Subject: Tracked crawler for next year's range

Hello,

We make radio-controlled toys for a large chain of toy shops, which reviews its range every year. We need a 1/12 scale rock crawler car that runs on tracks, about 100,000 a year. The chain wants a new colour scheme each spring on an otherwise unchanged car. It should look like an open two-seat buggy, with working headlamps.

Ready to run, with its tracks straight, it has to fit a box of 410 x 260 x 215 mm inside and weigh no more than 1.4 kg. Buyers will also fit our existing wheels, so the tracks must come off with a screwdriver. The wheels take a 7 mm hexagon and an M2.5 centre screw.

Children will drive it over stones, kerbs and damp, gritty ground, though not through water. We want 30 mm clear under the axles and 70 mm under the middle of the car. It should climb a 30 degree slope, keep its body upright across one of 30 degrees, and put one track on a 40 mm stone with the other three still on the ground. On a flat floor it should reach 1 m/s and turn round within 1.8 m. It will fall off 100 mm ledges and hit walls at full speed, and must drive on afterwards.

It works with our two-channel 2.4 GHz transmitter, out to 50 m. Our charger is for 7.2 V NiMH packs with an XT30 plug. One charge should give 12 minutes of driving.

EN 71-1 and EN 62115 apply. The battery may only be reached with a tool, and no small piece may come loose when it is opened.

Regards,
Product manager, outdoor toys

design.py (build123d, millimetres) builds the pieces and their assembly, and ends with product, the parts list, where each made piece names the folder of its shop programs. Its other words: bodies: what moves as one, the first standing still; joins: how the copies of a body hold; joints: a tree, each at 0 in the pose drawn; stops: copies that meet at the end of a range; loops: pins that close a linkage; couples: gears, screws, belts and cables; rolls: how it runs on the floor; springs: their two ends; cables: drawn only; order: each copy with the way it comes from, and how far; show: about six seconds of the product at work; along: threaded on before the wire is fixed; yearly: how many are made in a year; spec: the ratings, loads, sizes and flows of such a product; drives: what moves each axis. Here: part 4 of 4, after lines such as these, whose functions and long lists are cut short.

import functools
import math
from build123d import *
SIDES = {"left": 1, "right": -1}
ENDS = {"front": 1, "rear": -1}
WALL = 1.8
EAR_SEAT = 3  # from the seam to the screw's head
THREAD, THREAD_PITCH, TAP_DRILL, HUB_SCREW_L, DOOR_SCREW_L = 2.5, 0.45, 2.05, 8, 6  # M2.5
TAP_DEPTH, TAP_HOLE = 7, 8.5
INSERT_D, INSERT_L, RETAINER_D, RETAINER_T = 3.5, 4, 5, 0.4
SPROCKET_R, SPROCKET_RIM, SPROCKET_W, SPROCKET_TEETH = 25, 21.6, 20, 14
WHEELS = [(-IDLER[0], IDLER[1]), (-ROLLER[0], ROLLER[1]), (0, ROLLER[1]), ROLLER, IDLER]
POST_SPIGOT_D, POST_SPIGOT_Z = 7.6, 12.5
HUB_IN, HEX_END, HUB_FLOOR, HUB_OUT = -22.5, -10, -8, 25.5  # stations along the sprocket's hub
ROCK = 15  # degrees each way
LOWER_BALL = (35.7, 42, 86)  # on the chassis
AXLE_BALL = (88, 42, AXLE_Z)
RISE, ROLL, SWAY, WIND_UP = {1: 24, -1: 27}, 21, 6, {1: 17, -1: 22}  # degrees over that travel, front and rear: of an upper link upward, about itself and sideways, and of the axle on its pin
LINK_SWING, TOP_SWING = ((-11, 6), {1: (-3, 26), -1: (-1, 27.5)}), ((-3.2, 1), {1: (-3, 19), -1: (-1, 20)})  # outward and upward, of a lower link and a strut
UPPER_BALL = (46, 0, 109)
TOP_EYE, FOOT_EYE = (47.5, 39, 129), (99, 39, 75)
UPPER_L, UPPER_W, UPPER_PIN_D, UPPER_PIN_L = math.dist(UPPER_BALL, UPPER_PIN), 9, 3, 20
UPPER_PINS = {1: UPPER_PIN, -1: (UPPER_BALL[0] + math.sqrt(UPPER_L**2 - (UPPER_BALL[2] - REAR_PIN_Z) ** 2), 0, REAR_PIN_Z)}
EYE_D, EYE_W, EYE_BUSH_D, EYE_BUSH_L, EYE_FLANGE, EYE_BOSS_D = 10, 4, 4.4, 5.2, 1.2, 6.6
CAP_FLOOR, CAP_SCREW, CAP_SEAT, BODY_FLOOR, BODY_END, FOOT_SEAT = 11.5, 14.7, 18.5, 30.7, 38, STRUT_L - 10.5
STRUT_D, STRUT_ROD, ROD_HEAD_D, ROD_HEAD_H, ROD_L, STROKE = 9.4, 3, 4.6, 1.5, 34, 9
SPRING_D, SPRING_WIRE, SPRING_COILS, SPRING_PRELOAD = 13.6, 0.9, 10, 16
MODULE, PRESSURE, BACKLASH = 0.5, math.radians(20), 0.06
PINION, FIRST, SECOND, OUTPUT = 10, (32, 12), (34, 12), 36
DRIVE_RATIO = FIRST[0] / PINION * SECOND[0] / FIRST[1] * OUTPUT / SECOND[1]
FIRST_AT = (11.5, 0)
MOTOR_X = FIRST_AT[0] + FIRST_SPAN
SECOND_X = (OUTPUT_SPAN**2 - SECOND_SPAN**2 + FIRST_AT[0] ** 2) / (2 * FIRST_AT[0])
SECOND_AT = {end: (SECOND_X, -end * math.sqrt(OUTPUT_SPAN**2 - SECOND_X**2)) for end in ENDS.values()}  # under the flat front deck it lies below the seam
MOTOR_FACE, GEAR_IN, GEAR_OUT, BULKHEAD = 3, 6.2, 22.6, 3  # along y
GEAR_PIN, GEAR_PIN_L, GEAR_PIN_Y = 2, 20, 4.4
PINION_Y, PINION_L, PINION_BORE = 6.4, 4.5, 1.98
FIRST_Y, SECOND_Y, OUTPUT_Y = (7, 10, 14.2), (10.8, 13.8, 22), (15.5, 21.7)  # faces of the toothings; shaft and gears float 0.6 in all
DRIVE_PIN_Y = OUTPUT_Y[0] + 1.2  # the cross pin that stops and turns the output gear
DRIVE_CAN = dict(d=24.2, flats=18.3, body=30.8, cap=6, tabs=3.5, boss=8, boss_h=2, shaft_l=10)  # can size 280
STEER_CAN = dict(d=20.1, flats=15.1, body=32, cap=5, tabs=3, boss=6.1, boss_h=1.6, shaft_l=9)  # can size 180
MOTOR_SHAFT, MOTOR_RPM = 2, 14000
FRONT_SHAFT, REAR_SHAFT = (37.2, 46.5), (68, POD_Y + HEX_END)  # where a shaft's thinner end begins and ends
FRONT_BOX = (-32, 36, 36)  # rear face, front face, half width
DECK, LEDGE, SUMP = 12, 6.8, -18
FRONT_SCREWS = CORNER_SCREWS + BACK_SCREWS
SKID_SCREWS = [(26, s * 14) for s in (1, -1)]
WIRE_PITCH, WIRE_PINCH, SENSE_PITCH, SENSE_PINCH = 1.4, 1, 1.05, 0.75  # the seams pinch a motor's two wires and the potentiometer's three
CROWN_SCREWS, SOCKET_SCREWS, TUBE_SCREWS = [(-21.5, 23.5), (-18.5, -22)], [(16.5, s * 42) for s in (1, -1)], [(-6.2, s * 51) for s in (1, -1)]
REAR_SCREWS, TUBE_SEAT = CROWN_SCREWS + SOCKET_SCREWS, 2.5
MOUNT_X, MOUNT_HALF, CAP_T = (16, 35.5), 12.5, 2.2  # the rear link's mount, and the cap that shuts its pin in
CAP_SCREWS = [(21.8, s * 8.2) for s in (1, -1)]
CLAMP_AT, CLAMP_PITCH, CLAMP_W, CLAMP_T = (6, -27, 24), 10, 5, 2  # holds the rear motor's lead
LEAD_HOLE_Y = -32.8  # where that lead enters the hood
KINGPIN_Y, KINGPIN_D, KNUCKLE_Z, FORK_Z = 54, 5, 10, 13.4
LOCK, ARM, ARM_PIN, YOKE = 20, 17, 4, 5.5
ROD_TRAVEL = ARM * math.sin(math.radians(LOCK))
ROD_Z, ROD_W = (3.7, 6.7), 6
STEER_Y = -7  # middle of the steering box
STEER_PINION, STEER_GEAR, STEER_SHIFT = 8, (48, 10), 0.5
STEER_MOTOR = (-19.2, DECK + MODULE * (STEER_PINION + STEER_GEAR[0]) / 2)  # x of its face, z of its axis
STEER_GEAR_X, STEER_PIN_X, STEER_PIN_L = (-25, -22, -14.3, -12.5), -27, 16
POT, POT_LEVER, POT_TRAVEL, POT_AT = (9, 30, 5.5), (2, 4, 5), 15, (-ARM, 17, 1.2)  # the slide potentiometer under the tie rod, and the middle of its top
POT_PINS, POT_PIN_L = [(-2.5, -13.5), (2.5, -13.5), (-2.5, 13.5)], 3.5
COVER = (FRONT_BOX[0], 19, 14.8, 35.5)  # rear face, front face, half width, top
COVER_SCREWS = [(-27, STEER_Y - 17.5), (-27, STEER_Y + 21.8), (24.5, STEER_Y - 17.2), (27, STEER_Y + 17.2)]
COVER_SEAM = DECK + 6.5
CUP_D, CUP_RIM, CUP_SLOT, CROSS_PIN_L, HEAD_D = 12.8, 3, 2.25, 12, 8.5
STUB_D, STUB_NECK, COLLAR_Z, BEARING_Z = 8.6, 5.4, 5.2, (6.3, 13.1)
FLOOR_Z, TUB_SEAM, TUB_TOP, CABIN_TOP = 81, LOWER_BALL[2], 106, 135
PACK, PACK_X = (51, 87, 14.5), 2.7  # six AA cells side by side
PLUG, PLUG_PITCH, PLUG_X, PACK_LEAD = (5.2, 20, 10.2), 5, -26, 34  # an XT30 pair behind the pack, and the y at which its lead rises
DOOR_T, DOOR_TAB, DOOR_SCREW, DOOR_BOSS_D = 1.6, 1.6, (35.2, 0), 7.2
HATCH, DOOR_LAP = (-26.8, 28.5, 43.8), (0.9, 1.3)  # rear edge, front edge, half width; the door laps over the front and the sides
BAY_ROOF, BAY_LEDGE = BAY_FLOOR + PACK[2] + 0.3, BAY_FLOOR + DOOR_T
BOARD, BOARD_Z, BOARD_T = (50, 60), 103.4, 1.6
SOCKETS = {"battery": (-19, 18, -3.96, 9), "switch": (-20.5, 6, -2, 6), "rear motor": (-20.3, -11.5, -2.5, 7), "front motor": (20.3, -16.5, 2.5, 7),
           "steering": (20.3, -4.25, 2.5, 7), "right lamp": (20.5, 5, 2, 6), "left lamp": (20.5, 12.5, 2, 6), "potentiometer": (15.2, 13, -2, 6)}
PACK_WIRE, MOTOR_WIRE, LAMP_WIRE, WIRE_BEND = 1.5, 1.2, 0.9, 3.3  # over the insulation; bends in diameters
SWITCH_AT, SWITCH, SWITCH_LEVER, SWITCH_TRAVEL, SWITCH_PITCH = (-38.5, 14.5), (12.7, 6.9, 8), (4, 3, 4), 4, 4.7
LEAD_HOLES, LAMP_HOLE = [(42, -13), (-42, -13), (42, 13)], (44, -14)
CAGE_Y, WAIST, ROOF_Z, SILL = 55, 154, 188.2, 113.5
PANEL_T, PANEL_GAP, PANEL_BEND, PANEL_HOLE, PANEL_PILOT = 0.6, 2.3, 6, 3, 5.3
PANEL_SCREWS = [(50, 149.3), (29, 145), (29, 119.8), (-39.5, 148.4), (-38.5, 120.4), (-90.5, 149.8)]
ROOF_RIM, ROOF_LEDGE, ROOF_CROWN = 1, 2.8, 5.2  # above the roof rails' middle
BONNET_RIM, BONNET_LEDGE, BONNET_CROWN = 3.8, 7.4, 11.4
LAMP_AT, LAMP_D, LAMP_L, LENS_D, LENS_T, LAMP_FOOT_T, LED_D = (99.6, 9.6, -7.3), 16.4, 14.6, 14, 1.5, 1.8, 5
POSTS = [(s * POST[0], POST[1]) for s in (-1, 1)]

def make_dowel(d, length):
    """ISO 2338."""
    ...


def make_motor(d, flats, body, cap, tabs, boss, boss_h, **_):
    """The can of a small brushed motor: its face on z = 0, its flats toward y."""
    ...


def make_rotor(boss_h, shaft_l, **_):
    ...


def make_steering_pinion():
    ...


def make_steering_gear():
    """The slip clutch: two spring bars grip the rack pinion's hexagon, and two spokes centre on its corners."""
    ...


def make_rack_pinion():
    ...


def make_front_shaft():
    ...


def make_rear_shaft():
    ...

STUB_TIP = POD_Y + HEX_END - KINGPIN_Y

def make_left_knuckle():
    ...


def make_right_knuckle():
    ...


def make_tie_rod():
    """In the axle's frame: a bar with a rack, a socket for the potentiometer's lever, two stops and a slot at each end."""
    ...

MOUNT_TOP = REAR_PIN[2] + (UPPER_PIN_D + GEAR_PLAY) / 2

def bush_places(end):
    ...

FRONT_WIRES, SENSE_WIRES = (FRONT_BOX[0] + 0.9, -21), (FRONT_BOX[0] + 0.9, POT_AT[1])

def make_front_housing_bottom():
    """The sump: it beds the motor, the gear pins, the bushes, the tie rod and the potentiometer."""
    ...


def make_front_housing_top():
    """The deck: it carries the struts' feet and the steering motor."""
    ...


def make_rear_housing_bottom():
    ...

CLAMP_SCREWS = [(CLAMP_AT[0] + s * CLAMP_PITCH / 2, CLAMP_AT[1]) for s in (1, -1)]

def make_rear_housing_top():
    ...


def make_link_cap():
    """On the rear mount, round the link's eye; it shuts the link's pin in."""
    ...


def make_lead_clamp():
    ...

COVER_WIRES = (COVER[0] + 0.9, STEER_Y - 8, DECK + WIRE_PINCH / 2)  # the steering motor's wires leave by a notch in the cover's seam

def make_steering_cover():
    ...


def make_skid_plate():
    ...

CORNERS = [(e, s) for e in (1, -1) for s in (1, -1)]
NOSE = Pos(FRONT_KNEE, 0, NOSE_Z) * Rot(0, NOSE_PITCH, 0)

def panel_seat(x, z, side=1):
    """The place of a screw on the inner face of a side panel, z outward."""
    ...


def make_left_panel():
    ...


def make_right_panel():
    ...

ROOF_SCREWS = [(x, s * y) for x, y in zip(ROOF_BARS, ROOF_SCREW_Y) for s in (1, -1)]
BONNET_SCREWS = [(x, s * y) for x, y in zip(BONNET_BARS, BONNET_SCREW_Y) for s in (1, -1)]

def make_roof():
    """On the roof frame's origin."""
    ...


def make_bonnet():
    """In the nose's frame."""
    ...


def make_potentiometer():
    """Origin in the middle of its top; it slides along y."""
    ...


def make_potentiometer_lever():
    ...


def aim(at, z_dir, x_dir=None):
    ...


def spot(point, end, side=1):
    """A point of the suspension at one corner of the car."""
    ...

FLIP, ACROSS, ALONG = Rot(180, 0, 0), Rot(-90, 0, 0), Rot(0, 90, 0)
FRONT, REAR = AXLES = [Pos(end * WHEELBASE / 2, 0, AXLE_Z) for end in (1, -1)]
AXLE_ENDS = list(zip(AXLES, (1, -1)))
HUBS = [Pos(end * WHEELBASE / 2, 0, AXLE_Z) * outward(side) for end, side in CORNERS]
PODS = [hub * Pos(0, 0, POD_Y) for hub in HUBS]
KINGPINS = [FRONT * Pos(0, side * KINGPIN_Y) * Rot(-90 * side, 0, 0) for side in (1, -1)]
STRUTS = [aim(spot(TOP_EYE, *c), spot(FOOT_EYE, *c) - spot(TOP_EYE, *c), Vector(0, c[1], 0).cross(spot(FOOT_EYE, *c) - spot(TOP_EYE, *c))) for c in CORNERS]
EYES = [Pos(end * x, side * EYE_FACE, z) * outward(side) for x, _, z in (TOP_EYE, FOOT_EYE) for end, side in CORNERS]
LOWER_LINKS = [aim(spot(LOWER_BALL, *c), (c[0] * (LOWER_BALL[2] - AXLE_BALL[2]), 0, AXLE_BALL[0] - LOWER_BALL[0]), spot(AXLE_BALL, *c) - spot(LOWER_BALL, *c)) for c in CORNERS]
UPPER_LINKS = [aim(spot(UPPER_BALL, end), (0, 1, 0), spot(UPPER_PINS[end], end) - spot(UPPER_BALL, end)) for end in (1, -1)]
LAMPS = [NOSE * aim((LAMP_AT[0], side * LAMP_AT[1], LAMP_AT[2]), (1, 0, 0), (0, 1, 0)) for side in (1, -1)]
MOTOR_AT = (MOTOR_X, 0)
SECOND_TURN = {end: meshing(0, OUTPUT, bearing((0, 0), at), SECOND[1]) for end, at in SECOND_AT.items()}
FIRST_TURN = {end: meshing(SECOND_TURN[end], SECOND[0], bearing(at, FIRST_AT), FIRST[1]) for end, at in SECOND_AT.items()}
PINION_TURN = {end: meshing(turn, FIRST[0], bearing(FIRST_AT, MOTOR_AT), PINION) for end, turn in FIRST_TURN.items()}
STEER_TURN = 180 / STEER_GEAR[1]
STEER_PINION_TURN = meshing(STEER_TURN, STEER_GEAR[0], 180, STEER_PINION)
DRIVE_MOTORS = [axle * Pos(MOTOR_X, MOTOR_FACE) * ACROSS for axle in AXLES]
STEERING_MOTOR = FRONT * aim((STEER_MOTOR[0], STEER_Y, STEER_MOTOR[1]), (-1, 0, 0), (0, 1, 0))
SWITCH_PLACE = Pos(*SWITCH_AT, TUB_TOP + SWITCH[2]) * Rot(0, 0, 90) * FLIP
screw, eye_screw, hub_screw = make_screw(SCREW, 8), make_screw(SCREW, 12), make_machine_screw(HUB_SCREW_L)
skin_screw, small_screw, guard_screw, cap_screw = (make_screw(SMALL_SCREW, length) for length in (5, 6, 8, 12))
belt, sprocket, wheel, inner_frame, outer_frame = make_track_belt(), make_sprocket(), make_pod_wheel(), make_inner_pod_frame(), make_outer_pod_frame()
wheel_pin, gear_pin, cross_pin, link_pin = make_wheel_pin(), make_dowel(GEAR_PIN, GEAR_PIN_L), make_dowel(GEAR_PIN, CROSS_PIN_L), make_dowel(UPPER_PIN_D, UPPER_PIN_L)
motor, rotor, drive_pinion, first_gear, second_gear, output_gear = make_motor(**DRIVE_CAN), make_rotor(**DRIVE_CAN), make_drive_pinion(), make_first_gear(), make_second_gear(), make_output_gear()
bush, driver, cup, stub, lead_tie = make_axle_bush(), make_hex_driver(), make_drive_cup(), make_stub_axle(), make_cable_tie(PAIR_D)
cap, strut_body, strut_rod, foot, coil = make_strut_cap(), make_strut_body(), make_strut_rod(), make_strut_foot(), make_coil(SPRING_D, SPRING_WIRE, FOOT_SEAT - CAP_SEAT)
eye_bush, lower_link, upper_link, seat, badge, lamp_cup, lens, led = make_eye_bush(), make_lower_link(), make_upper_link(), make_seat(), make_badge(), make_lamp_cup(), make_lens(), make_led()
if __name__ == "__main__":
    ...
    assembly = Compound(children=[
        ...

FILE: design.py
        *[lamp * Pos(0, 0, -LENS_T - 0.3) * lens for lamp in LAMPS],  # Lens
        *[lamp * Pos(0, 0, -LAMP_L - 1) * led for lamp in LAMPS],  # LED
        make_left_panel(),  # Left panel-1
        make_right_panel(),  # Right panel-1
        *[panel_seat(x, z, side).location * Pos(0, 0, PANEL_T * panel_seat(x, z).z_dir.Y) * skin_screw for side in (1, -1) for x, z in PANEL_SCREWS],  # Panel screw
        Pos(0, 0, ROOF_Z) * make_roof(),  # Roof-1
        *[Pos(x, y, ROOF_Z + ROOF_LEDGE) * guard_screw for x, y in ROOF_SCREWS],  # Roof screw
        NOSE * make_bonnet(),  # Bonnet-1
        *[NOSE * Pos(x, y, BONNET_LEDGE) * cap_screw for x, y in BONNET_SCREWS],  # Bonnet screw
        *[place * lower_link for place in LOWER_LINKS],  # Lower link
        *[place * upper_link for place in UPPER_LINKS],  # Upper link
        *[Pos(spot(UPPER_PINS[end], end)) * ACROSS * Pos(0, 0, -UPPER_PIN_L / 2) * link_pin for end in (1, -1)],  # Link pin
        *[strut * cap for strut in STRUTS],  # Strut cap
        *[strut * strut_body for strut in STRUTS],  # Strut body
        *[strut * Pos(0, 0.7 - SPRING_D / 2, CAP_SCREW) * Rot(90, 0, 0) * cap_screw for strut in STRUTS],  # Cap screw
        *[strut * strut_rod for strut in STRUTS],  # Strut rod
        *[strut * foot for strut in STRUTS],  # Strut foot
        *[strut * Pos(0, 0, CAP_SEAT) * coil for strut in STRUTS],  # Strut spring
        *[eye * eye_bush for eye in EYES],  # Eye bush
        *[eye * Pos(0, 0, EYE_BUSH_L + EYE_FLANGE) * eye_screw for eye in EYES],  # Eye screw
        FRONT * make_front_housing_top(),  # Front housing top-1
        FRONT * make_front_housing_bottom(),  # Front housing bottom-1
        *[FRONT * Pos(x, y, -EAR_SEAT) * FLIP * screw for x, y in FRONT_SCREWS],  # Front housing screw
        REAR * make_rear_housing_top(),  # Rear housing top-1
        REAR * make_rear_housing_bottom(),  # Rear housing bottom-1
        *[REAR * Pos(x, y, -EAR_SEAT) * FLIP * screw for x, y in REAR_SCREWS],  # Rear housing screw
        *[REAR * Pos(x, y, -TUBE_SEAT) * FLIP * guard_screw for x, y in TUBE_SCREWS],  # Tube screw
        REAR * Pos(0, 0, MOUNT_TOP) * make_link_cap(),  # Link cap-1
        *[REAR * Pos(x, y, MOUNT_TOP + CAP_T) * screw for x, y in CAP_SCREWS],  # Link cap screw
        REAR * Pos(*CLAMP_AT) * make_lead_clamp(),  # Lead clamp-1
        *[REAR * Pos(x, y, CLAMP_AT[2] + CLAMP_T) * small_screw for x, y in CLAMP_SCREWS],  # Clamp screw
        *[place * motor for place in DRIVE_MOTORS],  # Drive motor
        *[place * rotor for place in DRIVE_MOTORS],  # Drive motor shaft
        *[axle * Pos(MOTOR_X, PINION_Y) * ACROSS * Rot(0, 0, PINION_TURN[end]) * drive_pinion for axle, end in AXLE_ENDS],  # Drive pinion
        *[axle * Pos(FIRST_AT[0], 0, FIRST_AT[1]) * ACROSS * Rot(0, 0, FIRST_TURN[end]) * first_gear for axle, end in AXLE_ENDS],  # First gear
        *[axle * Pos(SECOND_X, 0, SECOND_AT[end][1]) * ACROSS * Rot(0, 0, SECOND_TURN[end]) * second_gear for axle, end in AXLE_ENDS],  # Second gear
        *[axle * Pos(x, GEAR_PIN_Y, z) * ACROSS * gear_pin for axle, end in AXLE_ENDS for x, z in (FIRST_AT, SECOND_AT[end])],  # Gear pin
        *[axle * ACROSS * output_gear for axle in AXLES],  # Output gear
        FRONT * ACROSS * make_front_shaft(),  # Front shaft-1
        REAR * ACROSS * make_rear_shaft(),  # Rear shaft-1
        *[axle * Pos(0, y) * ACROSS * bush for axle, end in AXLE_ENDS for y in bush_places(end)],  # Axle bush
        *[hub * driver for hub in HUBS[2:]],  # Hex driver
        *[kingpin * cup for kingpin in KINGPINS],  # Drive cup
        *[place * ALONG * Pos(0, 0, -CROSS_PIN_L / 2) * cross_pin for place in (*KINGPINS, *[axle * Pos(0, DRIVE_PIN_Y) for axle in AXLES])],  # Cross pin
        *[kingpin * stub for kingpin in KINGPINS],  # Stub axle
        KINGPINS[0] * make_left_knuckle(),  # Left knuckle-1
        KINGPINS[1] * make_right_knuckle(),  # Right knuckle-1
        FRONT * make_tie_rod(),  # Tie rod-1
        FRONT * Pos(*POT_AT) * make_potentiometer(),  # Steering potentiometer-1
        FRONT * Pos(*POT_AT) * make_potentiometer_lever(),  # Potentiometer lever-1
        FRONT * Pos(0, STEER_Y, DECK) * ALONG * Rot(0, 0, STEER_TURN) * make_steering_gear(),  # Steering gear-1
        FRONT * Pos(0, STEER_Y, DECK) * ALONG * Rot(0, 0, STEER_TURN) * make_rack_pinion(),  # Rack pinion-1
        FRONT * Pos(STEER_PIN_X, STEER_Y, DECK) * ALONG * make_dowel(GEAR_PIN, STEER_PIN_L),  # Steering pin-1
        STEERING_MOTOR * make_motor(**STEER_CAN),  # Steering motor-1
        STEERING_MOTOR * make_rotor(**STEER_CAN),  # Steering motor shaft-1
        FRONT * Pos(STEER_GEAR_X[1] + 0.7, STEER_Y, STEER_MOTOR[1]) * ALONG * Rot(0, 0, STEER_PINION_TURN) * FLIP * make_steering_pinion(),  # Steering pinion-1
        FRONT * make_steering_cover(),  # Steering cover-1
        *[FRONT * Pos(x, y, COVER_SEAM + EAR_SEAT) * screw for x, y in COVER_SCREWS],  # Cover screw
        FRONT * aim((0, 0, 0), (1, 0, 0), (0, 1, 0)) * make_skid_plate(),  # Skid plate-1
        *[FRONT * Pos(x, y, SUMP - WALL) * FLIP * screw for x, y in SKID_SCREWS],  # Skid screw
        *[pod * sprocket for pod in PODS],  # Sprocket
        *[pod * Pos(0, 0, HUB_FLOOR) * hub_screw for pod in PODS],  # Hub screw
        *[pod * outer_frame for pod in PODS],  # Outer pod frame
        *[pod * Rot(0, 180, 0) * inner_frame for pod in PODS],  # Inner pod frame
        *[pod * Pos(x, y, POST_SPIGOT_Z - 2) * FLIP * screw for pod in PODS for x, y in POSTS],  # Pod screw
        *[pod * Pos(x, y) * wheel_pin for pod in PODS for x, y in WHEELS],  # Wheel pin
        *[pod * Pos(x, y) * Rot(0, turn, 0) * wheel for pod in PODS for x, y in WHEELS for turn in (0, 180)],  # Pod wheel
        *[pod * belt for pod in PODS],  # Track belt
    ])


# ---------------------------------------------------------------- product

def named(piece, numbers):
    return [f"{piece}-{k}" for k in (range(1, numbers + 1) if isinstance(numbers, int) else numbers)]


def xyz(place, *local):
    point = (place * Pos(*local)).position if isinstance(place, Location) else place
    return [round(v, 3) for v in point]


def way(place, *local):
    return [round(b - a, 4) for a, b in zip((place * Pos(0, 0, 0)).position, (place * Pos(*local)).position)]


X, Y, Z, BACK, RIGHT, DOWN = [1, 0, 0], [0, 1, 0], [0, 0, 1], [-1, 0, 0], [0, -1, 0], [0, 0, -1]
CORNER_NAMES = [f"{end} {side}" for end in ENDS for side in SIDES]
BLACK, PRINT = "#161616 plastic", "#6e1c26 plastic"
MADE = {
    ("ABS", BLACK): ["Chassis tub", "Chassis floor", "Battery door", "Cabin floor", "Seat", "Left cage", "Right cage", "Roof frame", "Windscreen frame", "Bonnet frame", "Nose tray", "Rear deck",
                     "Rear bumper", "Nose guard", "Lamp cup", "Strut cap", "Front housing top", "Front housing bottom", "Rear housing top",
                     "Rear housing bottom", "Steering cover", "Link cap", "Lead clamp"],
    ("PA6", BLACK): ["Lower link", "Strut foot", "Drive cup", "Outer pod frame", "Inner pod frame"],
    ("PA6-GF30", BLACK): ["Upper link", "Left knuckle", "Right knuckle"],
    ("PA6", "white plastic"): ["First gear", "Output gear", "Axle bush", "Rack pinion"],
    ("acetal (POM)", BLACK): ["Sprocket", "Pod wheel", "Tie rod", "Eye bush", "Strut body"],
    ("steel 42CrMo4", "blackened steel"): ["Rear shaft"],  # hardened and tempered to yield at about 1,200 MPa
    ("acetal (POM)", "white plastic"): ["Second gear", "Steering gear"],
    ("PP", "#2e2c2e plastic"): ["Skid plate"],
    ("rubber NR", "black rubber"): ["Track belt"],
    ("PS", "clear"): ["Lens"],
    ("PVC", PRINT): ["Left panel", "Right panel", "Roof", "Bonnet"],
    ("PET", "#38302c plastic"): ["Badge"],
    ("brass C360", "brass"): ["Drive pinion", "Steering pinion"],
    ("steel C45", "zinc steel"): ["Front shaft", "Stub axle", "Hex driver"],
    ("cold-heading steel C10C", "zinc steel"): ["Wheel pin"],
    ("cold-heading steel C10C", "nickel"): ["Strut rod"],
    ("spring steel", "#b5202e paint"): ["Strut spring"],
    ("FR4", "green plastic"): ["Board"],
}
STANDARD = {
    f"ISO7045 M{THREAD}x{HUB_SCREW_L}": ["Hub screw"], f"ISO7045 M{THREAD}x{DOOR_SCREW_L}": ["Door screw"], f"INSERT M{THREAD}x{INSERT_L}": ["Door insert"], "TAPPING 2.6x12": ["Eye screw"],
    "TAPPING 2.6x8": ["Floor screw", "Link cap screw", "Cabin screw", "Cage screw", "Front housing screw", "Rear housing screw", "Cover screw", "Skid screw", "Pod screw"],
    "TAPPING 2x5": ["Panel screw"], "TAPPING 2x6": ["Board screw", "Seat screw", "Clamp screw", "Lamp screw"],
    "TAPPING 2x8": ["Roof screw", "Guard screw", "Nose screw", "Tube screw", "Deck screw"], "TAPPING 2x12": ["Cap screw", "Bonnet screw", "Bumper screw"],
    f"ISO2338 {GEAR_PIN}x{GEAR_PIN_L}": ["Gear pin"], f"ISO2338 {GEAR_PIN}x{STEER_PIN_L}": ["Steering pin"], f"LED {LED_D}": ["LED"],
}
DRIVE_UNIT, STEER_UNIT = (f"small brushed DC motor {size}, suppressed with 100 nF" for size in (f"280, 7.2 V, {MOTOR_RPM} rpm, 2 ohm", "180, 7.2 V, 8000 rpm, 4 ohm"))

POT_UNIT = f"slide potentiometer 10 k linear, {POT_TRAVEL} mm travel, lever {POT_LEVER[2]}"
SWITCH_UNIT = "slide switch SPDT, 12.7 x 6.9, 4 mm travel, lever 4"
pieces = {name: {"folder": name.lower().replace(" ", "_"), "material": material, "finish": finish} for (material, finish), names in MADE.items() for name in names}
pieces |= {name: {"bought": size, "finish": {"LED": "clear", "Hub screw": "blackened steel", "Bumper screw": "blackened steel", "Door insert": "brass"}.get(name, "nickel")} for size, names in STANDARD.items() for name in names}
pieces |= {name: {"bought": unit, "material": material, "finish": finish, "grams": grams} for name, unit, material, finish, grams in (
    ("Drive motor", DRIVE_UNIT, "steel", "zinc steel", 42), ("Drive motor shaft", DRIVE_UNIT, "steel", "steel", 0.3),
    ("Steering motor", STEER_UNIT, "steel", "zinc steel", 32), ("Steering motor shaft", STEER_UNIT, "steel", "steel", 0.3),
    ("Switch", SWITCH_UNIT, "steel", "zinc steel", 1.5), ("Switch lever", SWITCH_UNIT, "PA6", "white plastic", 0.3),
    ("Steering potentiometer", POT_UNIT, "steel", "zinc steel", 2.2), ("Potentiometer lever", POT_UNIT, "acetal (POM)", BLACK, 0.1),
    ("Screw retainer", f"screw retaining washer M{THREAD}, nylon, {RETAINER_D} x {RETAINER_T}", "pa66", "white plastic", 0.01),
    ("Battery", "NiMH battery pack 7.2 V 1200 mAh, six AA cells, 87 x 51 x 14.5", "steel", "yellow plastic", 130), ("Battery plug", "XT30U plug and socket, 15 A", "PA6", "yellow plastic", 2),
    ("Cross pin", f"grooved pin ISO 8742 {GEAR_PIN} x {CROSS_PIN_L}, grooved in the middle", "steel", "nickel", 0.3),
    ("Link pin", f"grooved pin ISO 8742 {UPPER_PIN_D} x {UPPER_PIN_L}, grooved in the middle", "steel", "blackened steel", 1.1),
    *[(name, "nylon cable tie 100 x 2.5", "pa66", BLACK, 0.1) for name in ("Loom tie", "Lead tie")],
    ("Aerial", "2.4 GHz wire antenna, 28 mm", "copper", "white plastic", 0.1))}
pieces["Lamp cup"]["inside"] = "chrome"
pieces["Stub axle"]["threads"] = [{"male": False, "d": THREAD, "pitch": THREAD_PITCH, "from": [0, 0, STUB_TIP], "to": [0, 0, STUB_TIP - TAP_DEPTH]}]
pieces["Rear shaft"]["threads"] = [{"male": False, "d": THREAD, "pitch": THREAD_PITCH, "from": [0, 0, s * REAR_SHAFT[1]], "to": [0, 0, s * (REAR_SHAFT[1] - TAP_DEPTH)]} for s in (1, -1)]
pieces["Screw retainer"]["threads"] = [{"male": False, "d": THREAD, "pitch": THREAD_PITCH, "from": [0, 0, 0], "to": [0, 0, -RETAINER_T]}]

bodies, joints, loops, couples, springs, joins, stops = {"chassis": ["Chassis tub-1"]}, [], [], [], [], [], []


def joint(name, kind, on, copies, at, axis, **more):
    """A joint, and the body of the same name that it moves."""
    bodies[name] = copies
    joints.append({"name": name, "type": kind, "on": on, "moves": name, "at": at, "axis": axis, **more})


def swing(corner, outward, upward):
    end, side = corner
    return {"tilt": sorted(side * angle for angle in outward), "lean": sorted(end * angle for angle in upward[end])}


def geared(follower, leader, ratio, *between):
    couples.append({"follows": follower, "drive": leader, "ratio": ratio, "between": list(between)})


joint("switch", "slide", "chassis", ["Switch lever-1"], xyz(SWITCH_PLACE, 0, 0, SWITCH[2] / 2), way(SWITCH_PLACE, 1, 0, 0), range=[0, SWITCH_TRAVEL])
AXLE_PARTS = {"front": ["Front housing top-1", "Front housing bottom-1", *named("Front housing screw", 4), "Steering cover-1", *named("Cover screw", 4), "Skid plate-1",
                        *named("Skid screw", 2), "Steering motor-1", "Steering pin-1", "Steering potentiometer-1"],
              "rear": ["Rear housing top-1", "Rear housing bottom-1", *named("Rear housing screw", len(REAR_SCREWS)), *named("Tube screw", 2), "Axle bush-5", "Link cap-1", *named("Link cap screw", 2),
                       "Lead clamp-1", *named("Clamp screw", 2)]}
SHAFT_PARTS = {"front": ["Front shaft-1", *named("Drive cup", 2)], "rear": ["Rear shaft-1", *named("Hex driver", 2), *named("Sprocket", (3, 4)), *named("Hub screw", (3, 4))]}
for k, (name, end) in enumerate(ENDS.items(), 1):
    axle, pair = AXLES[k - 1], (2 * k - 1, 2 * k)
    feet = [n + 4 for n in pair]
    # Rough ground moves the axles and rocks the pods
    joint(f"{name} suspension", "ball", "chassis", [f"Upper link-{k}", f"Link pin-{k}"], xyz(spot(UPPER_BALL, end)), way(UPPER_LINKS[k - 1], 1, 0, 0), lifted=True,
          range={"tilt": [-SWAY, SWAY], "lean": sorted((0, end * RISE[end])), "turn": [-ROLL, ROLL]})
    joint(f"{name} axle", "hinge", f"{name} suspension", [*AXLE_PARTS[name], f"Drive motor-{k}", *named("Gear pin", pair), *named("Axle bush", pair),
                                                         *named("Eye bush", feet), *named("Eye screw", feet)], xyz(spot(UPPER_PINS[end], end)), Y, range=sorted(end * angle for angle in (-1, WIND_UP[end])))
    joint(f"{name} drive", "hinge", f"{name} axle", [*SHAFT_PARTS[name], f"Output gear-{k}", f"Cross pin-{k + 2}"], xyz(axle, 0, 0, 0), Y)
    for gear, copies, (x, z) in (("second gear", [f"Second gear-{k}"], SECOND_AT[end]), ("first gear", [f"First gear-{k}"], FIRST_AT), ("rotor", [f"Drive motor shaft-{k}", f"Drive pinion-{k}"], MOTOR_AT)):
        joint(f"{name} {gear}", "hinge", f"{name} axle", copies, xyz(axle, x, MOTOR_FACE if gear == "rotor" else FIRST_Y[2], z), Y)
    geared(f"{name} second gear", f"{name} drive", -OUTPUT / SECOND[1], f"Second gear-{k}", f"Output gear-{k}")
    geared(f"{name} first gear", f"{name} second gear", -SECOND[0] / FIRST[1], f"First gear-{k}", f"Second gear-{k}")
    geared(f"{name} rotor", f"{name} first gear", -FIRST[0] / PINION, f"Drive pinion-{k}", f"First gear-{k}")
    shaft = SHAFT_PARTS[name][0]
    joins += [[f"Drive pinion-{k}", f"Drive motor shaft-{k}", "press"], [f"Output gear-{k}", shaft, "press"], [f"Cross pin-{k + 2}", shaft, "press"], [f"Link pin-{k}", f"Upper link-{k}", "press"]]
    joins += [[f"{'Drive cup' if end > 0 else 'Hex driver'}-{n}", shaft, "press"] for n in (1, 2)]

joint("tie rod", "slide", "front axle", ["Tie rod-1", "Potentiometer lever-1"], xyz(FRONT, -ARM, 0, sum(ROD_Z) / 2), Y, range=[-ROD_TRAVEL, ROD_TRAVEL])
joint("steering gear", "hinge", "front axle", ["Rack pinion-1", "Steering gear-1"], xyz(FRONT, STEER_GEAR_X[1], STEER_Y, DECK), X)  # the clutch between the two slips under a shock
joint("steering rotor", "hinge", "front axle", ["Steering motor shaft-1", "Steering pinion-1"], xyz(STEERING_MOTOR, 0, 0, 0), X)
geared("steering gear", "tie rod", math.degrees(2 / (MODULE * STEER_GEAR[1])), "Rack pinion-1", "Tie rod-1")
geared("steering rotor", "steering gear", -STEER_GEAR[0] / STEER_PINION, "Steering pinion-1", "Steering gear-1")
joins.append(["Steering pinion-1", "Steering motor shaft-1", "press"])
stops += [{"joint": "tie rod", "at": side * ROD_TRAVEL, "between": ["Tie rod-1", "Front housing top-1"]} for side in (1, -1)]
for k, (name, side) in enumerate(SIDES.items(), 1):
    centre = xyz(KINGPINS[k - 1], 0, 0, 0)
    joint(f"{name} kingpin", "hinge", "front axle", [f"{name.capitalize()} knuckle-1"], centre, Z, range=[-LOCK, LOCK])
    joint(f"{name} stub", "hinge", f"{name} kingpin", [f"Stub axle-{k}", f"Cross pin-{k}", f"Sprocket-{k}", f"Hub screw-{k}"], xyz(KINGPINS[k - 1], 0, 0, sum(BEARING_Z) / 2), Y)
    geared(f"{name} stub", "front drive", 1, f"Cross pin-{k}", f"Drive cup-{k}")  # at lock the cup-and-pin joint leads and lags by 2 degrees
    loops.append({"between": ["tie rod", f"{name} kingpin"], "type": "slot", "at": xyz(FRONT, -ARM, side * KINGPIN_Y, sum(ROD_Z) / 2), "axis": Z, "along": X})
    joins.append([f"Cross pin-{k}", f"Stub axle-{k}", "press"])

for k, (name, corner, strut, pod) in enumerate(zip(CORNER_NAMES, CORNERS, STRUTS, PODS), 1):
    end, side = name.split()
    joint(f"{name} link", "ball", "chassis", [f"Lower link-{k}"], xyz(spot(LOWER_BALL, *corner)), way(LOWER_LINKS[k - 1], 1, 0, 0), range=swing(corner, *LINK_SWING))
    joint(f"{name} strut", "ball", "chassis", [f"Strut cap-{k}", f"Strut body-{k}", f"Cap screw-{k}"], xyz(strut, 0, 0, 0), way(strut, 0, 0, 1), range=swing(corner, *TOP_SWING))
    joint(f"{name} rod", "slide", f"{name} strut", [f"Strut rod-{k}", f"Strut foot-{k}", f"Strut spring-{k}"], xyz(strut, 0, 0, BODY_END), way(strut, 0, 0, -1), range=[0, STROKE], lifted=True)
    stops += [{"joint": f"{name} rod", "at": at, "between": [copy, f"Strut body-{k}"]} for at, copy in ((0, f"Strut rod-{k}"), (STROKE, f"Strut foot-{k}"))]
    loops += [{"between": [f"{name} {body}", f"{end} axle"], "type": "ball", "at": xyz(spot(point, *corner))} for body, point in (("link", AXLE_BALL), ("rod", FOOT_EYE))]
    springs.append({"copy": f"Strut spring-{k}", "from": [f"{name} strut", xyz(strut, 0, 0, CAP_SEAT)], "to": [f"{name} rod", xyz(strut, 0, 0, FOOT_SEAT)]})
    joins.append([f"Strut rod-{k}", f"Strut foot-{k}", "press"])
    carrier, drive = (f"{side} kingpin", f"{side} stub") if end == "front" else ("rear axle", "rear drive")
    joint(f"{name} pod", "hinge", carrier, [f"Inner pod frame-{k}", f"Outer pod frame-{k}", f"Track belt-{k}", *named("Pod screw", (2 * k - 1, 2 * k))], xyz(pod, 0, 0, 0), Y, range=[-ROCK, ROCK], lifted=True)
    lugs = [f"{side.capitalize()} knuckle-1"] * 2 if end == "front" else ["Rear housing bottom-1", "Rear housing top-1"]
    stops += [{"joint": f"{name} pod", "at": angle, "between": [f"Inner pod frame-{k}", lug]} for angle, lug in zip((-ROCK, ROCK), lugs)]
    for n, (x, y) in enumerate(WHEELS, 1):
        pin = len(WHEELS) * (k - 1) + n
        twins = named("Pod wheel", (2 * pin - 1, 2 * pin))
        joint(f"{name} wheel {n}", "hinge", f"{name} pod", [f"Wheel pin-{pin}", *twins], xyz(pod, x, y, 0), Y)
        couples.append({"follows": f"{name} wheel {n}", "drive": drive, "between": [twins[0], f"Sprocket-{k}"], "belt": f"Track belt-{k}"})
        joins += [[twin, f"Wheel pin-{pin}", "press"] for twin in twins]

joins += [["Aerial-1", "Board-1", "solder"], ["Door insert-1", "Chassis floor-1", "press"]]
for k in (1, 2):
    joins += [[f"Badge-{k}", "Chassis tub-1", "glue"], *[[f"Lamp cup-{k}", other, "glue"] for other in (f"Lens-{k}", f"LED-{k}")]]


def put(copies, source=None, travel=30):
    step = {"put": [copies] if isinstance(copies, str) else copies}
    return {**step, "from": source, "travel": travel} if source else step


def tied(copy):
    return {"put": [copy], "in_place": "tied"}


def group(name, *steps):
    return {"group": name, "steps": list(steps)}


def axle_steps(name, k):
    """The gears, the motor and the lower links are laid in the lower half of a housing, and the upper half shuts them in."""
    stages = ("second gear", "first stage", "shaft") if name == "front" else ("first stage", "shaft", "second gear")  # the lowest first
    return [*[put(f"@{name} {stage}", Z, 40) for stage in stages], put(named("Lower link", (2 * k - 1, 2 * k)), Z, 40),
            put(f"{name.capitalize()} housing top-1", Z, 70), put(named(f"{name.capitalize()} housing screw", len(FRONT_SCREWS if k == 1 else REAR_SCREWS)), DOWN)]


OUT = {1: Y, 2: RIGHT}
order = []
for k, name in enumerate(ENDS, 1):
    order += [group(f"{name} motor", put([f"Drive motor-{k}", f"Drive motor shaft-{k}"]), put(f"Drive pinion-{k}", Y, 10)),
              group(f"{name} first gear", put(f"Gear pin-{2 * k - 1}"), put(f"First gear-{k}", Y)), group(f"{name} second gear", put(f"Gear pin-{2 * k}"), put(f"Second gear-{k}", Y)),
              group(f"{name} first stage", put(f"@{name} motor"), put(f"@{name} first gear", Y, 15))]
for k, name in enumerate(SIDES, 1):
    order.append(group(f"{name} hub", put(f"Stub axle-{k}"), put(f"Cross pin-{k}", X, 15), put(f"{name.capitalize()} knuckle-1", OUT[k], 35)))
order += [
    group("front shaft", put("Front shaft-1"), put("Cross pin-3", X, 15), put("Output gear-1", Y, 35), *[put(f"{piece}-{k}", OUT[k], 20) for piece in ("Axle bush", "Drive cup") for k in OUT],
          *[put(f"@{name} hub", OUT[k], 15) for k, name in enumerate(SIDES, 1)]),
    group("rear shaft", put("Rear shaft-1"), put("Cross pin-4", X, 15), put("Output gear-2", Y, 70), put("Axle bush-5", Y, 60), *[put(f"Axle bush-{k + 2}", OUT[k]) for k in OUT],
          *[put(f"Hex driver-{k}", OUT[k], 20) for k in OUT]),
    group("rear upper link", put("Upper link-2"), put("Link pin-2", Y, 20)),
    group("floor", put("Chassis floor-1"), put("Door insert-1", DOWN, 10)), group("door", put("Battery door-1"), put("Screw retainer-1", Z, 10)),
    group("steering gear", put("Steering pin-1"), put("Rack pinion-1", X, 20), put("Steering gear-1", BACK, 10)),
    group("steering motor", put(["Steering motor-1", "Steering motor shaft-1"]), put("Steering pinion-1", BACK, 10)),
    group("front axle", put("Front housing bottom-1"), put(["Steering potentiometer-1", "Potentiometer lever-1"], Z), put("Tie rod-1", Z), put("@steering gear", Z), *axle_steps("front", 1),
          put("@steering motor", Z), put("Steering cover-1", Z, 40), put(named("Cover screw", 4), Z), put("Skid plate-1", X), put(named("Skid screw", 2), DOWN)),
    group("rear axle", put("Rear housing bottom-1"), *axle_steps("rear", 2), put(named("Tube screw", 2), DOWN), put("Lead clamp-1", Z, 10), put(named("Clamp screw", 2), Z)),
    *[group(f"lamp {k}", put(f"Lamp cup-{k}"), put(f"Lens-{k}", way(NOSE, 1, 0, 0), 10), put(f"LED-{k}", way(NOSE, -1, 0, 0), 15)) for k in OUT],
    group("guard", put("Nose guard-1"), *[put(copy, way(NOSE, -1, 0, 0)) for k in OUT for copy in (f"@lamp {k}", f"Lamp screw-{k}")]),
]
# A belt is stretched over the finished pod until its lugs drop between the twin wheels
for k, (name, strut, pod) in enumerate(zip(CORNER_NAMES, STRUTS, PODS), 1):
    up, down, out, inward = way(strut, 0, 0, -1), way(strut, 0, 0, 1), way(pod, 0, 0, 1), way(pod, 0, 0, -1)
    pins = range(len(WHEELS) * (k - 1) + 1, len(WHEELS) * k + 1)
    order += [group(f"{name} strut", put(f"Strut body-{k}"), put(f"Strut rod-{k}", up, 60), put(f"Strut cap-{k}", up, 15), put(f"Cap screw-{k}", inward, 15),
                    put(f"Strut spring-{k}", down, 50), put(f"Strut foot-{k}", down)),
              group(f"{name} pod", put(f"Inner pod frame-{k}"), put(f"Sprocket-{k}", out, 45), put(f"Outer pod frame-{k}", out, 35), put(named("Pod screw", (2 * k - 1, 2 * k)), inward, 45),
                    put(named("Wheel pin", pins), out, 40), put(named("Pod wheel", [2 * n for n in pins]), inward), put(named("Pod wheel", [2 * n - 1 for n in pins]), out),
                    {"put": [f"Track belt-{k}"], "in_place": "stretched"})]
# The body is built aside, with its lamps and with the struts hanging from it
body = [put("Cabin floor-1"), put(named("Seat", 2), Z), put(named("Seat screw", 4), DOWN, 40)]
for k, (name, pod) in enumerate(zip(CORNER_NAMES, PODS), 1):
    body += [put(copy, way(pod, 0, 0, 1)) for copy in (f"@{name} strut", f"Eye bush-{k}", f"Eye screw-{k}")]
body += [put("Left cage-1", Y), put(named("Cage screw", (1, 2)), Y), *[put(frame, RIGHT, 120) for frame in ("Windscreen frame-1", "Nose tray-1", "Rear deck-1")], put("Deck screw-1", Y),
         put("Right cage-1", RIGHT), put([*named("Cage screw", (3, 4)), "Deck screw-2"], RIGHT), put("Rear bumper-1", DOWN, 15), put(named("Bumper screw", 2), Z, 15),
         put("Roof frame-1", Z), put("Bonnet frame-1", way(NOSE, 0, 0, 1), 20),
         put("@guard", way(NOSE, 1, 0, 0)), put(named("Guard screw", 2), way(NOSE, 1, 0, 0)), *[put(f"Nose screw-{k}", OUT[k]) for k in OUT],
         put("Roof-1", Z), put(named("Roof screw", len(ROOF_SCREWS)), Z), put("Bonnet-1", way(NOSE, 0.4, 0, 0.9)), put(named("Bonnet screw", len(BONNET_SCREWS)), way(NOSE, 0, 0, 1), 10)]
for k, (name, side) in enumerate(SIDES.items()):
    body += [put(f"{name.capitalize()} panel-1", [0, side, 0]),
             *[put(f"Panel screw-{k * len(PANEL_SCREWS) + n}", way(panel_seat(x, z, side).location, 0, 0, 1), 15) for n, (x, z) in enumerate(PANEL_SCREWS, 1)]]
# The lamps' plugs hang through the cabin floor, and go into the open board before the body is lowered on the tub
order += [group("body", *body), put("@floor"), put("@front axle", Z, 60), put("@rear axle", Z, 60), put("Chassis tub-1", Z, 40), put(named("Floor screw", 4), DOWN),
          *[put(f"Badge-{k}", OUT[k], 10) for k in OUT], put("Board-1", Z), put("Aerial-1", Z, 10), put(named("Board screw", 4), Z), put(["Switch-1", "Switch lever-1"], Z),
          *[tied(copy) for copy in ("Loom tie-1", *named("Lead tie", 2))], put("Upper link-1", Z), put("Link pin-1", Y), put("@rear upper link", Z), put("Link cap-1", Z, 15),
          put(named("Link cap screw", 2), Z), put("@body", Z, 80), put(named("Cabin screw", 4), DOWN)]
for k, (name, pod) in enumerate(zip(CORNER_NAMES, PODS), 1):
    order += [put(copy, way(pod, 0, 0, 1)) for copy in (f"Eye bush-{k + 4}", f"Eye screw-{k + 4}", f"@{name} pod")] + [put(f"Hub screw-{k}", way(pod, 0, 0, 1), 50)]
order += [{"put": ["Battery plug-1"], "path": [[PLUG[0], 0, 0], [0, 0, -30]]}, put("Battery-1", DOWN),
          {"put": ["@door"], "turn": {"at": [HATCH[0] + 0.2, 0, FLOOR_Z], "axis": Y, "angle": 6}, "path": [[DOOR_TAB - 0.2, 0, 0], [0, 0, -20]]}, put("Door screw-1", DOWN)]

CAR = Location()


def lead(colour, d, *runs):
    """A wire along runs of corners, each run on one body and in one frame; it hangs free from one run to the next."""
    through = []
    for body, frame, *corners in runs:
        points = [(frame * Pos(*corner)).position for corner in corners]
        ways = [(b - a).normalized() for a, b in zip(points, points[1:])]
        stations = [(points[0], ways[0])]
        for corner, before, after in zip(points[1:], ways, ways[1:]):
            reach = WIRE_BEND * d * math.tan(math.radians(before.get_angle(after)) / 2)
            stations += [(corner - before * reach, before), (corner + after * reach, after)]
        through += [[body, xyz(point), xyz(heading)] for point, heading in (*stations, (points[-1], ways[-1]))]
    return {"d": d, "finish": f"{colour} plastic", "through": through}


def from_socket(name, pin, z):
    """Straight up from a pin's plug to that height."""
    x, y, step, height = SOCKETS[name]
    return (x, y + pin * step, BOARD_Z + BOARD_T + height), (x, y + pin * step, z)


def through_shelf(name, pin, z, hole, dx, dy):
    """From a socket, over the board's edge and down through a tie and a slot in the tub's shelf; dx and dy give its place in the bundle."""
    x, y = hole[0] + dx * WIRE_PITCH / 2, hole[1] + dy * WIRE_PITCH / 2
    return "chassis", CAR, *from_socket(name, pin, z), (x, y, z), (x, y, TUB_TOP - WALL - 1)


# Rail BAT, 7.2 V, 2.9 A at the drives' ratings and 7.6 A with all motors stalled: the pack, its XT30 plug (15 A), 0.5 mm2 wires, socket J1 (10 A), polyfuse F1
#   (holds 4 A, against shorts) and transistor Q1 (45 A)
# Rail VM, as BAT: behind Q1, which the slide switch on J2 turns on; off, it cuts all drives
#   front motor, 3 A at stall: bridge U4 (3 A, 5 A peak, 0.14 ohm), polyfuse F2 (holds 1.25 A, trips at 2.5), J3 (3 A), two 0.2 mm2 wires; rear motor: U5, F3 and J4 likewise
#   steering motor, 1.6 A at stall: bridge U6, polyfuse F4 (holds 0.75 A, trips at 1.5), J5, two 0.2 mm2 wires; lamps: 270 ohms each (15 mA), J6 and J7, two 0.08 mm2 wires each
# Rail +3V3, 30 mA: regulator U3, for the radio U1 with its wire aerial, the controller U2 and the steering's potentiometer (J8, three 0.08 mm2 wires). By this the controller
#   stops the steering motor at the angle asked for, and brings it back to the middle. It has no brakes or fans
# Each lead ends in a keyed JST plug, and is drawn as far as its socket
TAB_X, TAB_Y = [MOTOR_X + s * (DRIVE_CAN["d"] / 3) for s in (1, -1)], MOTOR_FACE - DRIVE_CAN["body"] - DRIVE_CAN["tabs"] / 2
STEER_TAB = STEER_MOTOR[0] + STEER_CAN["body"] + STEER_CAN["tabs"] - 0.5
FRONT_WAYS = [[(-24, -21.7, 0), (-12, -21.7, -6.2), (5, -25.4, -6.2), (11, -31.6, -4.6), (26, -31.6, -3), (TAB_X[0] - 0.2, TAB_Y - 1, -0.9)],
              [(-24, -20.3, 0), (-12, -20.3, -4.4), (4.6, -23.6, -4.4), (9.4, -29.4, -2), (TAB_X[1] - 0.2, TAB_Y, -0.6)]]
REAR_WAYS = [[(LEAD_HOLE_Y + 1.7, 4.6), (26, -31.1, 4.6), (TAB_X[0] - 0.2, TAB_Y - 1, 0.9)], [(LEAD_HOLE_Y + 2.1, 0.4), (TAB_X[1] - 0.2, TAB_Y - 1, 0.4)]]
cables = []
for pin, s in enumerate((-1, 1)):
    colour, z, y = ("red", "black")[pin], BAY_LEDGE + (PLUG[2] - s * PLUG_PITCH) / 2, PACK_LEAD + s * 0.9
    cables += [lead(colour, PACK_WIRE, ("chassis", CAR, (PACK_X - PACK[0] / 2, -PACK_LEAD, z), (PLUG_X, 7 - PACK_LEAD, z), (PLUG_X, -PLUG[1] / 2, z))),
               lead(colour, PACK_WIRE, ("chassis", CAR, (PLUG_X, PLUG[1] / 2, z), (PLUG_X, y, z), (PLUG_X, y, 121 + s), *from_socket("battery", pin, 121 + s)[::-1]))]
    tag = (SWITCH_AT[0], SWITCH_AT[1] + (1 - pin) * SWITCH_PITCH)
    cables.append(lead("yellow", LAMP_WIRE, ("chassis", CAR, (*tag, TUB_TOP + SWITCH[2] + 3.2), (*tag, 123), (-31, tag[1], 123), *from_socket("switch", pin, 123)[::-1])))
    dy = s * WIRE_PITCH / 2
    cables.append(lead("black", MOTOR_WIRE, through_shelf("front motor", pin, 117, LEAD_HOLES[0], -1, s), ("chassis", CAR, (47, -18 + dy, 64), (48, -18.2 + dy, 62)),
                       ("front axle", FRONT, (FRONT_BOX[0] - 2, FRONT_WIRES[1] + dy, 0), *FRONT_WAYS[pin])))
    x, y, z = CLAMP_AT[0] - dy, CLAMP_AT[1], CLAMP_AT[2] - WIRE_PINCH / 2
    cables.append(lead("black", MOTOR_WIRE, through_shelf("rear motor", pin, 117, LEAD_HOLES[1], 0, s), ("chassis", CAR, (-51, -14 + dy, 90), (-53, -14 + dy, 90)),
                       ("rear axle", REAR, (22, y + 7.5 + dy, z + 8), (x, y + 7.5 + dy, z), (x, LEAD_HOLE_Y - 1.4, z), (x, *REAR_WAYS[pin][0]), *REAR_WAYS[pin][1:])))
    x, y, z, lane = STEER_PIN_X + 0.2, COVER_WIRES[1] - dy, STEER_MOTOR[1] + 5.8, STEER_Y - 10.9 - dy
    tab = (STEER_TAB, STEER_Y + s * STEER_CAN["d"] / 3, STEER_MOTOR[1] + 1)
    cables.append(lead("#2a2a2a", MOTOR_WIRE, through_shelf("steering", pin, 120, LEAD_HOLES[0], 1, -s), ("chassis", CAR, (50, -13 - dy, 72), (51.5, -13 - dy, 70.5)),
                       ("front axle", FRONT, (COVER[0] - 2, y, COVER_WIRES[2]), (x, y, COVER_WIRES[2]), (x, y, z), (x + 7, lane, z), (STEER_TAB - 0.2 + 0.8 * s, lane, z),
                        *[(STEER_TAB + 0.6, tab[1], z)][:pin], tab)))
    for k, (name, side) in enumerate(SIDES.items()):
        x, y, z = LAMP_HOLE[0] + side * 0.7, LAMP_HOLE[1] + s * 0.7, 124 + 2 * (1 - k)
        leg = (LAMP_AT[0] - LAMP_L - 5, side * LAMP_AT[1] + s * 1.25, LAMP_AT[2])
        cables.append(lead(("red", "white")[pin], LAMP_WIRE, ("chassis", CAR, *from_socket(f"{name} lamp", pin, z), (33 - side, y + 3 + side, z), (x, y, z), (x, y, CABIN_TOP + 8 - side),
                                                             (66, y + 4 + 2 * side, CABIN_TOP + 7 - side), (88, leg[1] / 2 - 4, CABIN_TOP + 2), xyz(NOSE, leg[0] - 8, *leg[1:]), xyz(NOSE, *leg))))
for pin, (colour, (u, v)) in enumerate(zip(("red", "white", "black"), POT_PINS)):
    dy, x, z = (pin - 1) * SENSE_PITCH, FRONT_BOX[0] + 5, POT_AT[2] - POT[2] - POT_PIN_L + 0.5 - 1.2 * (u > 0)
    y = SENSE_WIRES[1] + dy
    cables.append(lead(colour, LAMP_WIRE, through_shelf("potentiometer", pin, 128 + pin, LEAD_HOLES[2], (-1) ** pin * 0.7, pin - 1), ("chassis", CAR, (47, 16 + dy, 64), (48, 16.2 + dy, 62)),
                       ("front axle", FRONT, (FRONT_BOX[0] - 2, y, 0), (x, y, 0), (x, y, z), (x, POT_AT[1] + v, z), (POT_AT[0] + u, POT_AT[1] + v, z))))

TRACK_RUN = round(2 * math.pi * SPROCKET_R)  # for one turn of the axles
product = {
    "name": "RC tracked rock crawler",
    "yearly": 100000,
    "pieces": pieces, "bodies": bodies, "joins": joins, "joints": joints, "loops": loops, "couples": couples, "springs": springs, "stops": stops, "cables": cables, "order": order,
    "drives": [{"joint": "front drive", "by": ["Drive motor-1", "Drive motor shaft-1"], "rated": 0.1, "peak": 0.3, "speed": round(6 * MOTOR_RPM / DRIVE_RATIO)},
               {"joint": "rear drive", "by": ["Drive motor-2", "Drive motor shaft-2"], "rated": 0.1, "peak": 0.3, "speed": round(6 * MOTOR_RPM / DRIVE_RATIO)},
               {"joint": "left kingpin", "by": ["Steering motor-1", "Steering motor shaft-1"], "rated": 0.13, "peak": 0.33, "speed": 150}],  # it turns both kingpins, through the tie rod
    "rolls": {"along": X, "wheels": []},  # it runs on its four belts, and no wheel touches the floor
    "show": [{"move": {"switch": SWITCH_TRAVEL}, "seconds": 0.3}, {"light": True, "seconds": 0.3},
             {"move": {"front drive": 360, "rear drive": 360, "roll": TRACK_RUN}, "seconds": 1.4, "steady": True},
             {"move": {"left kingpin": LOCK}, "seconds": 0.5}, {"move": {"left kingpin": -LOCK}, "seconds": 0.7}, {"move": {"left kingpin": 0}, "seconds": 0.4},
             {"move": {"front drive": 540, "rear drive": 540, "roll": 1.5 * TRACK_RUN, "front left rod": 8, "front right rod": 5.5}, "seconds": 0.8},
             {"move": {"front left pod": -8, "front right pod": -4}, "seconds": 0.3}, {"move": {"front left pod": 0, "front right pod": 0}, "seconds": 0.3},
             {"move": {"front drive": 900, "rear drive": 900, "roll": 2.5 * TRACK_RUN, "front left rod": 0, "front right rod": 0, "rear left rod": 8, "rear right rod": 5.5}, "seconds": 1.2},
             {"move": {"front drive": 1080, "rear drive": 1080, "roll": 3 * TRACK_RUN, "rear left rod": 0, "rear right rod": 0}, "seconds": 0.8}],
    "spec": {"size": [369, 231, 193], "grams": 1250, "volts": 7.2, "watts": 21, "run_hours": 0.2},
}
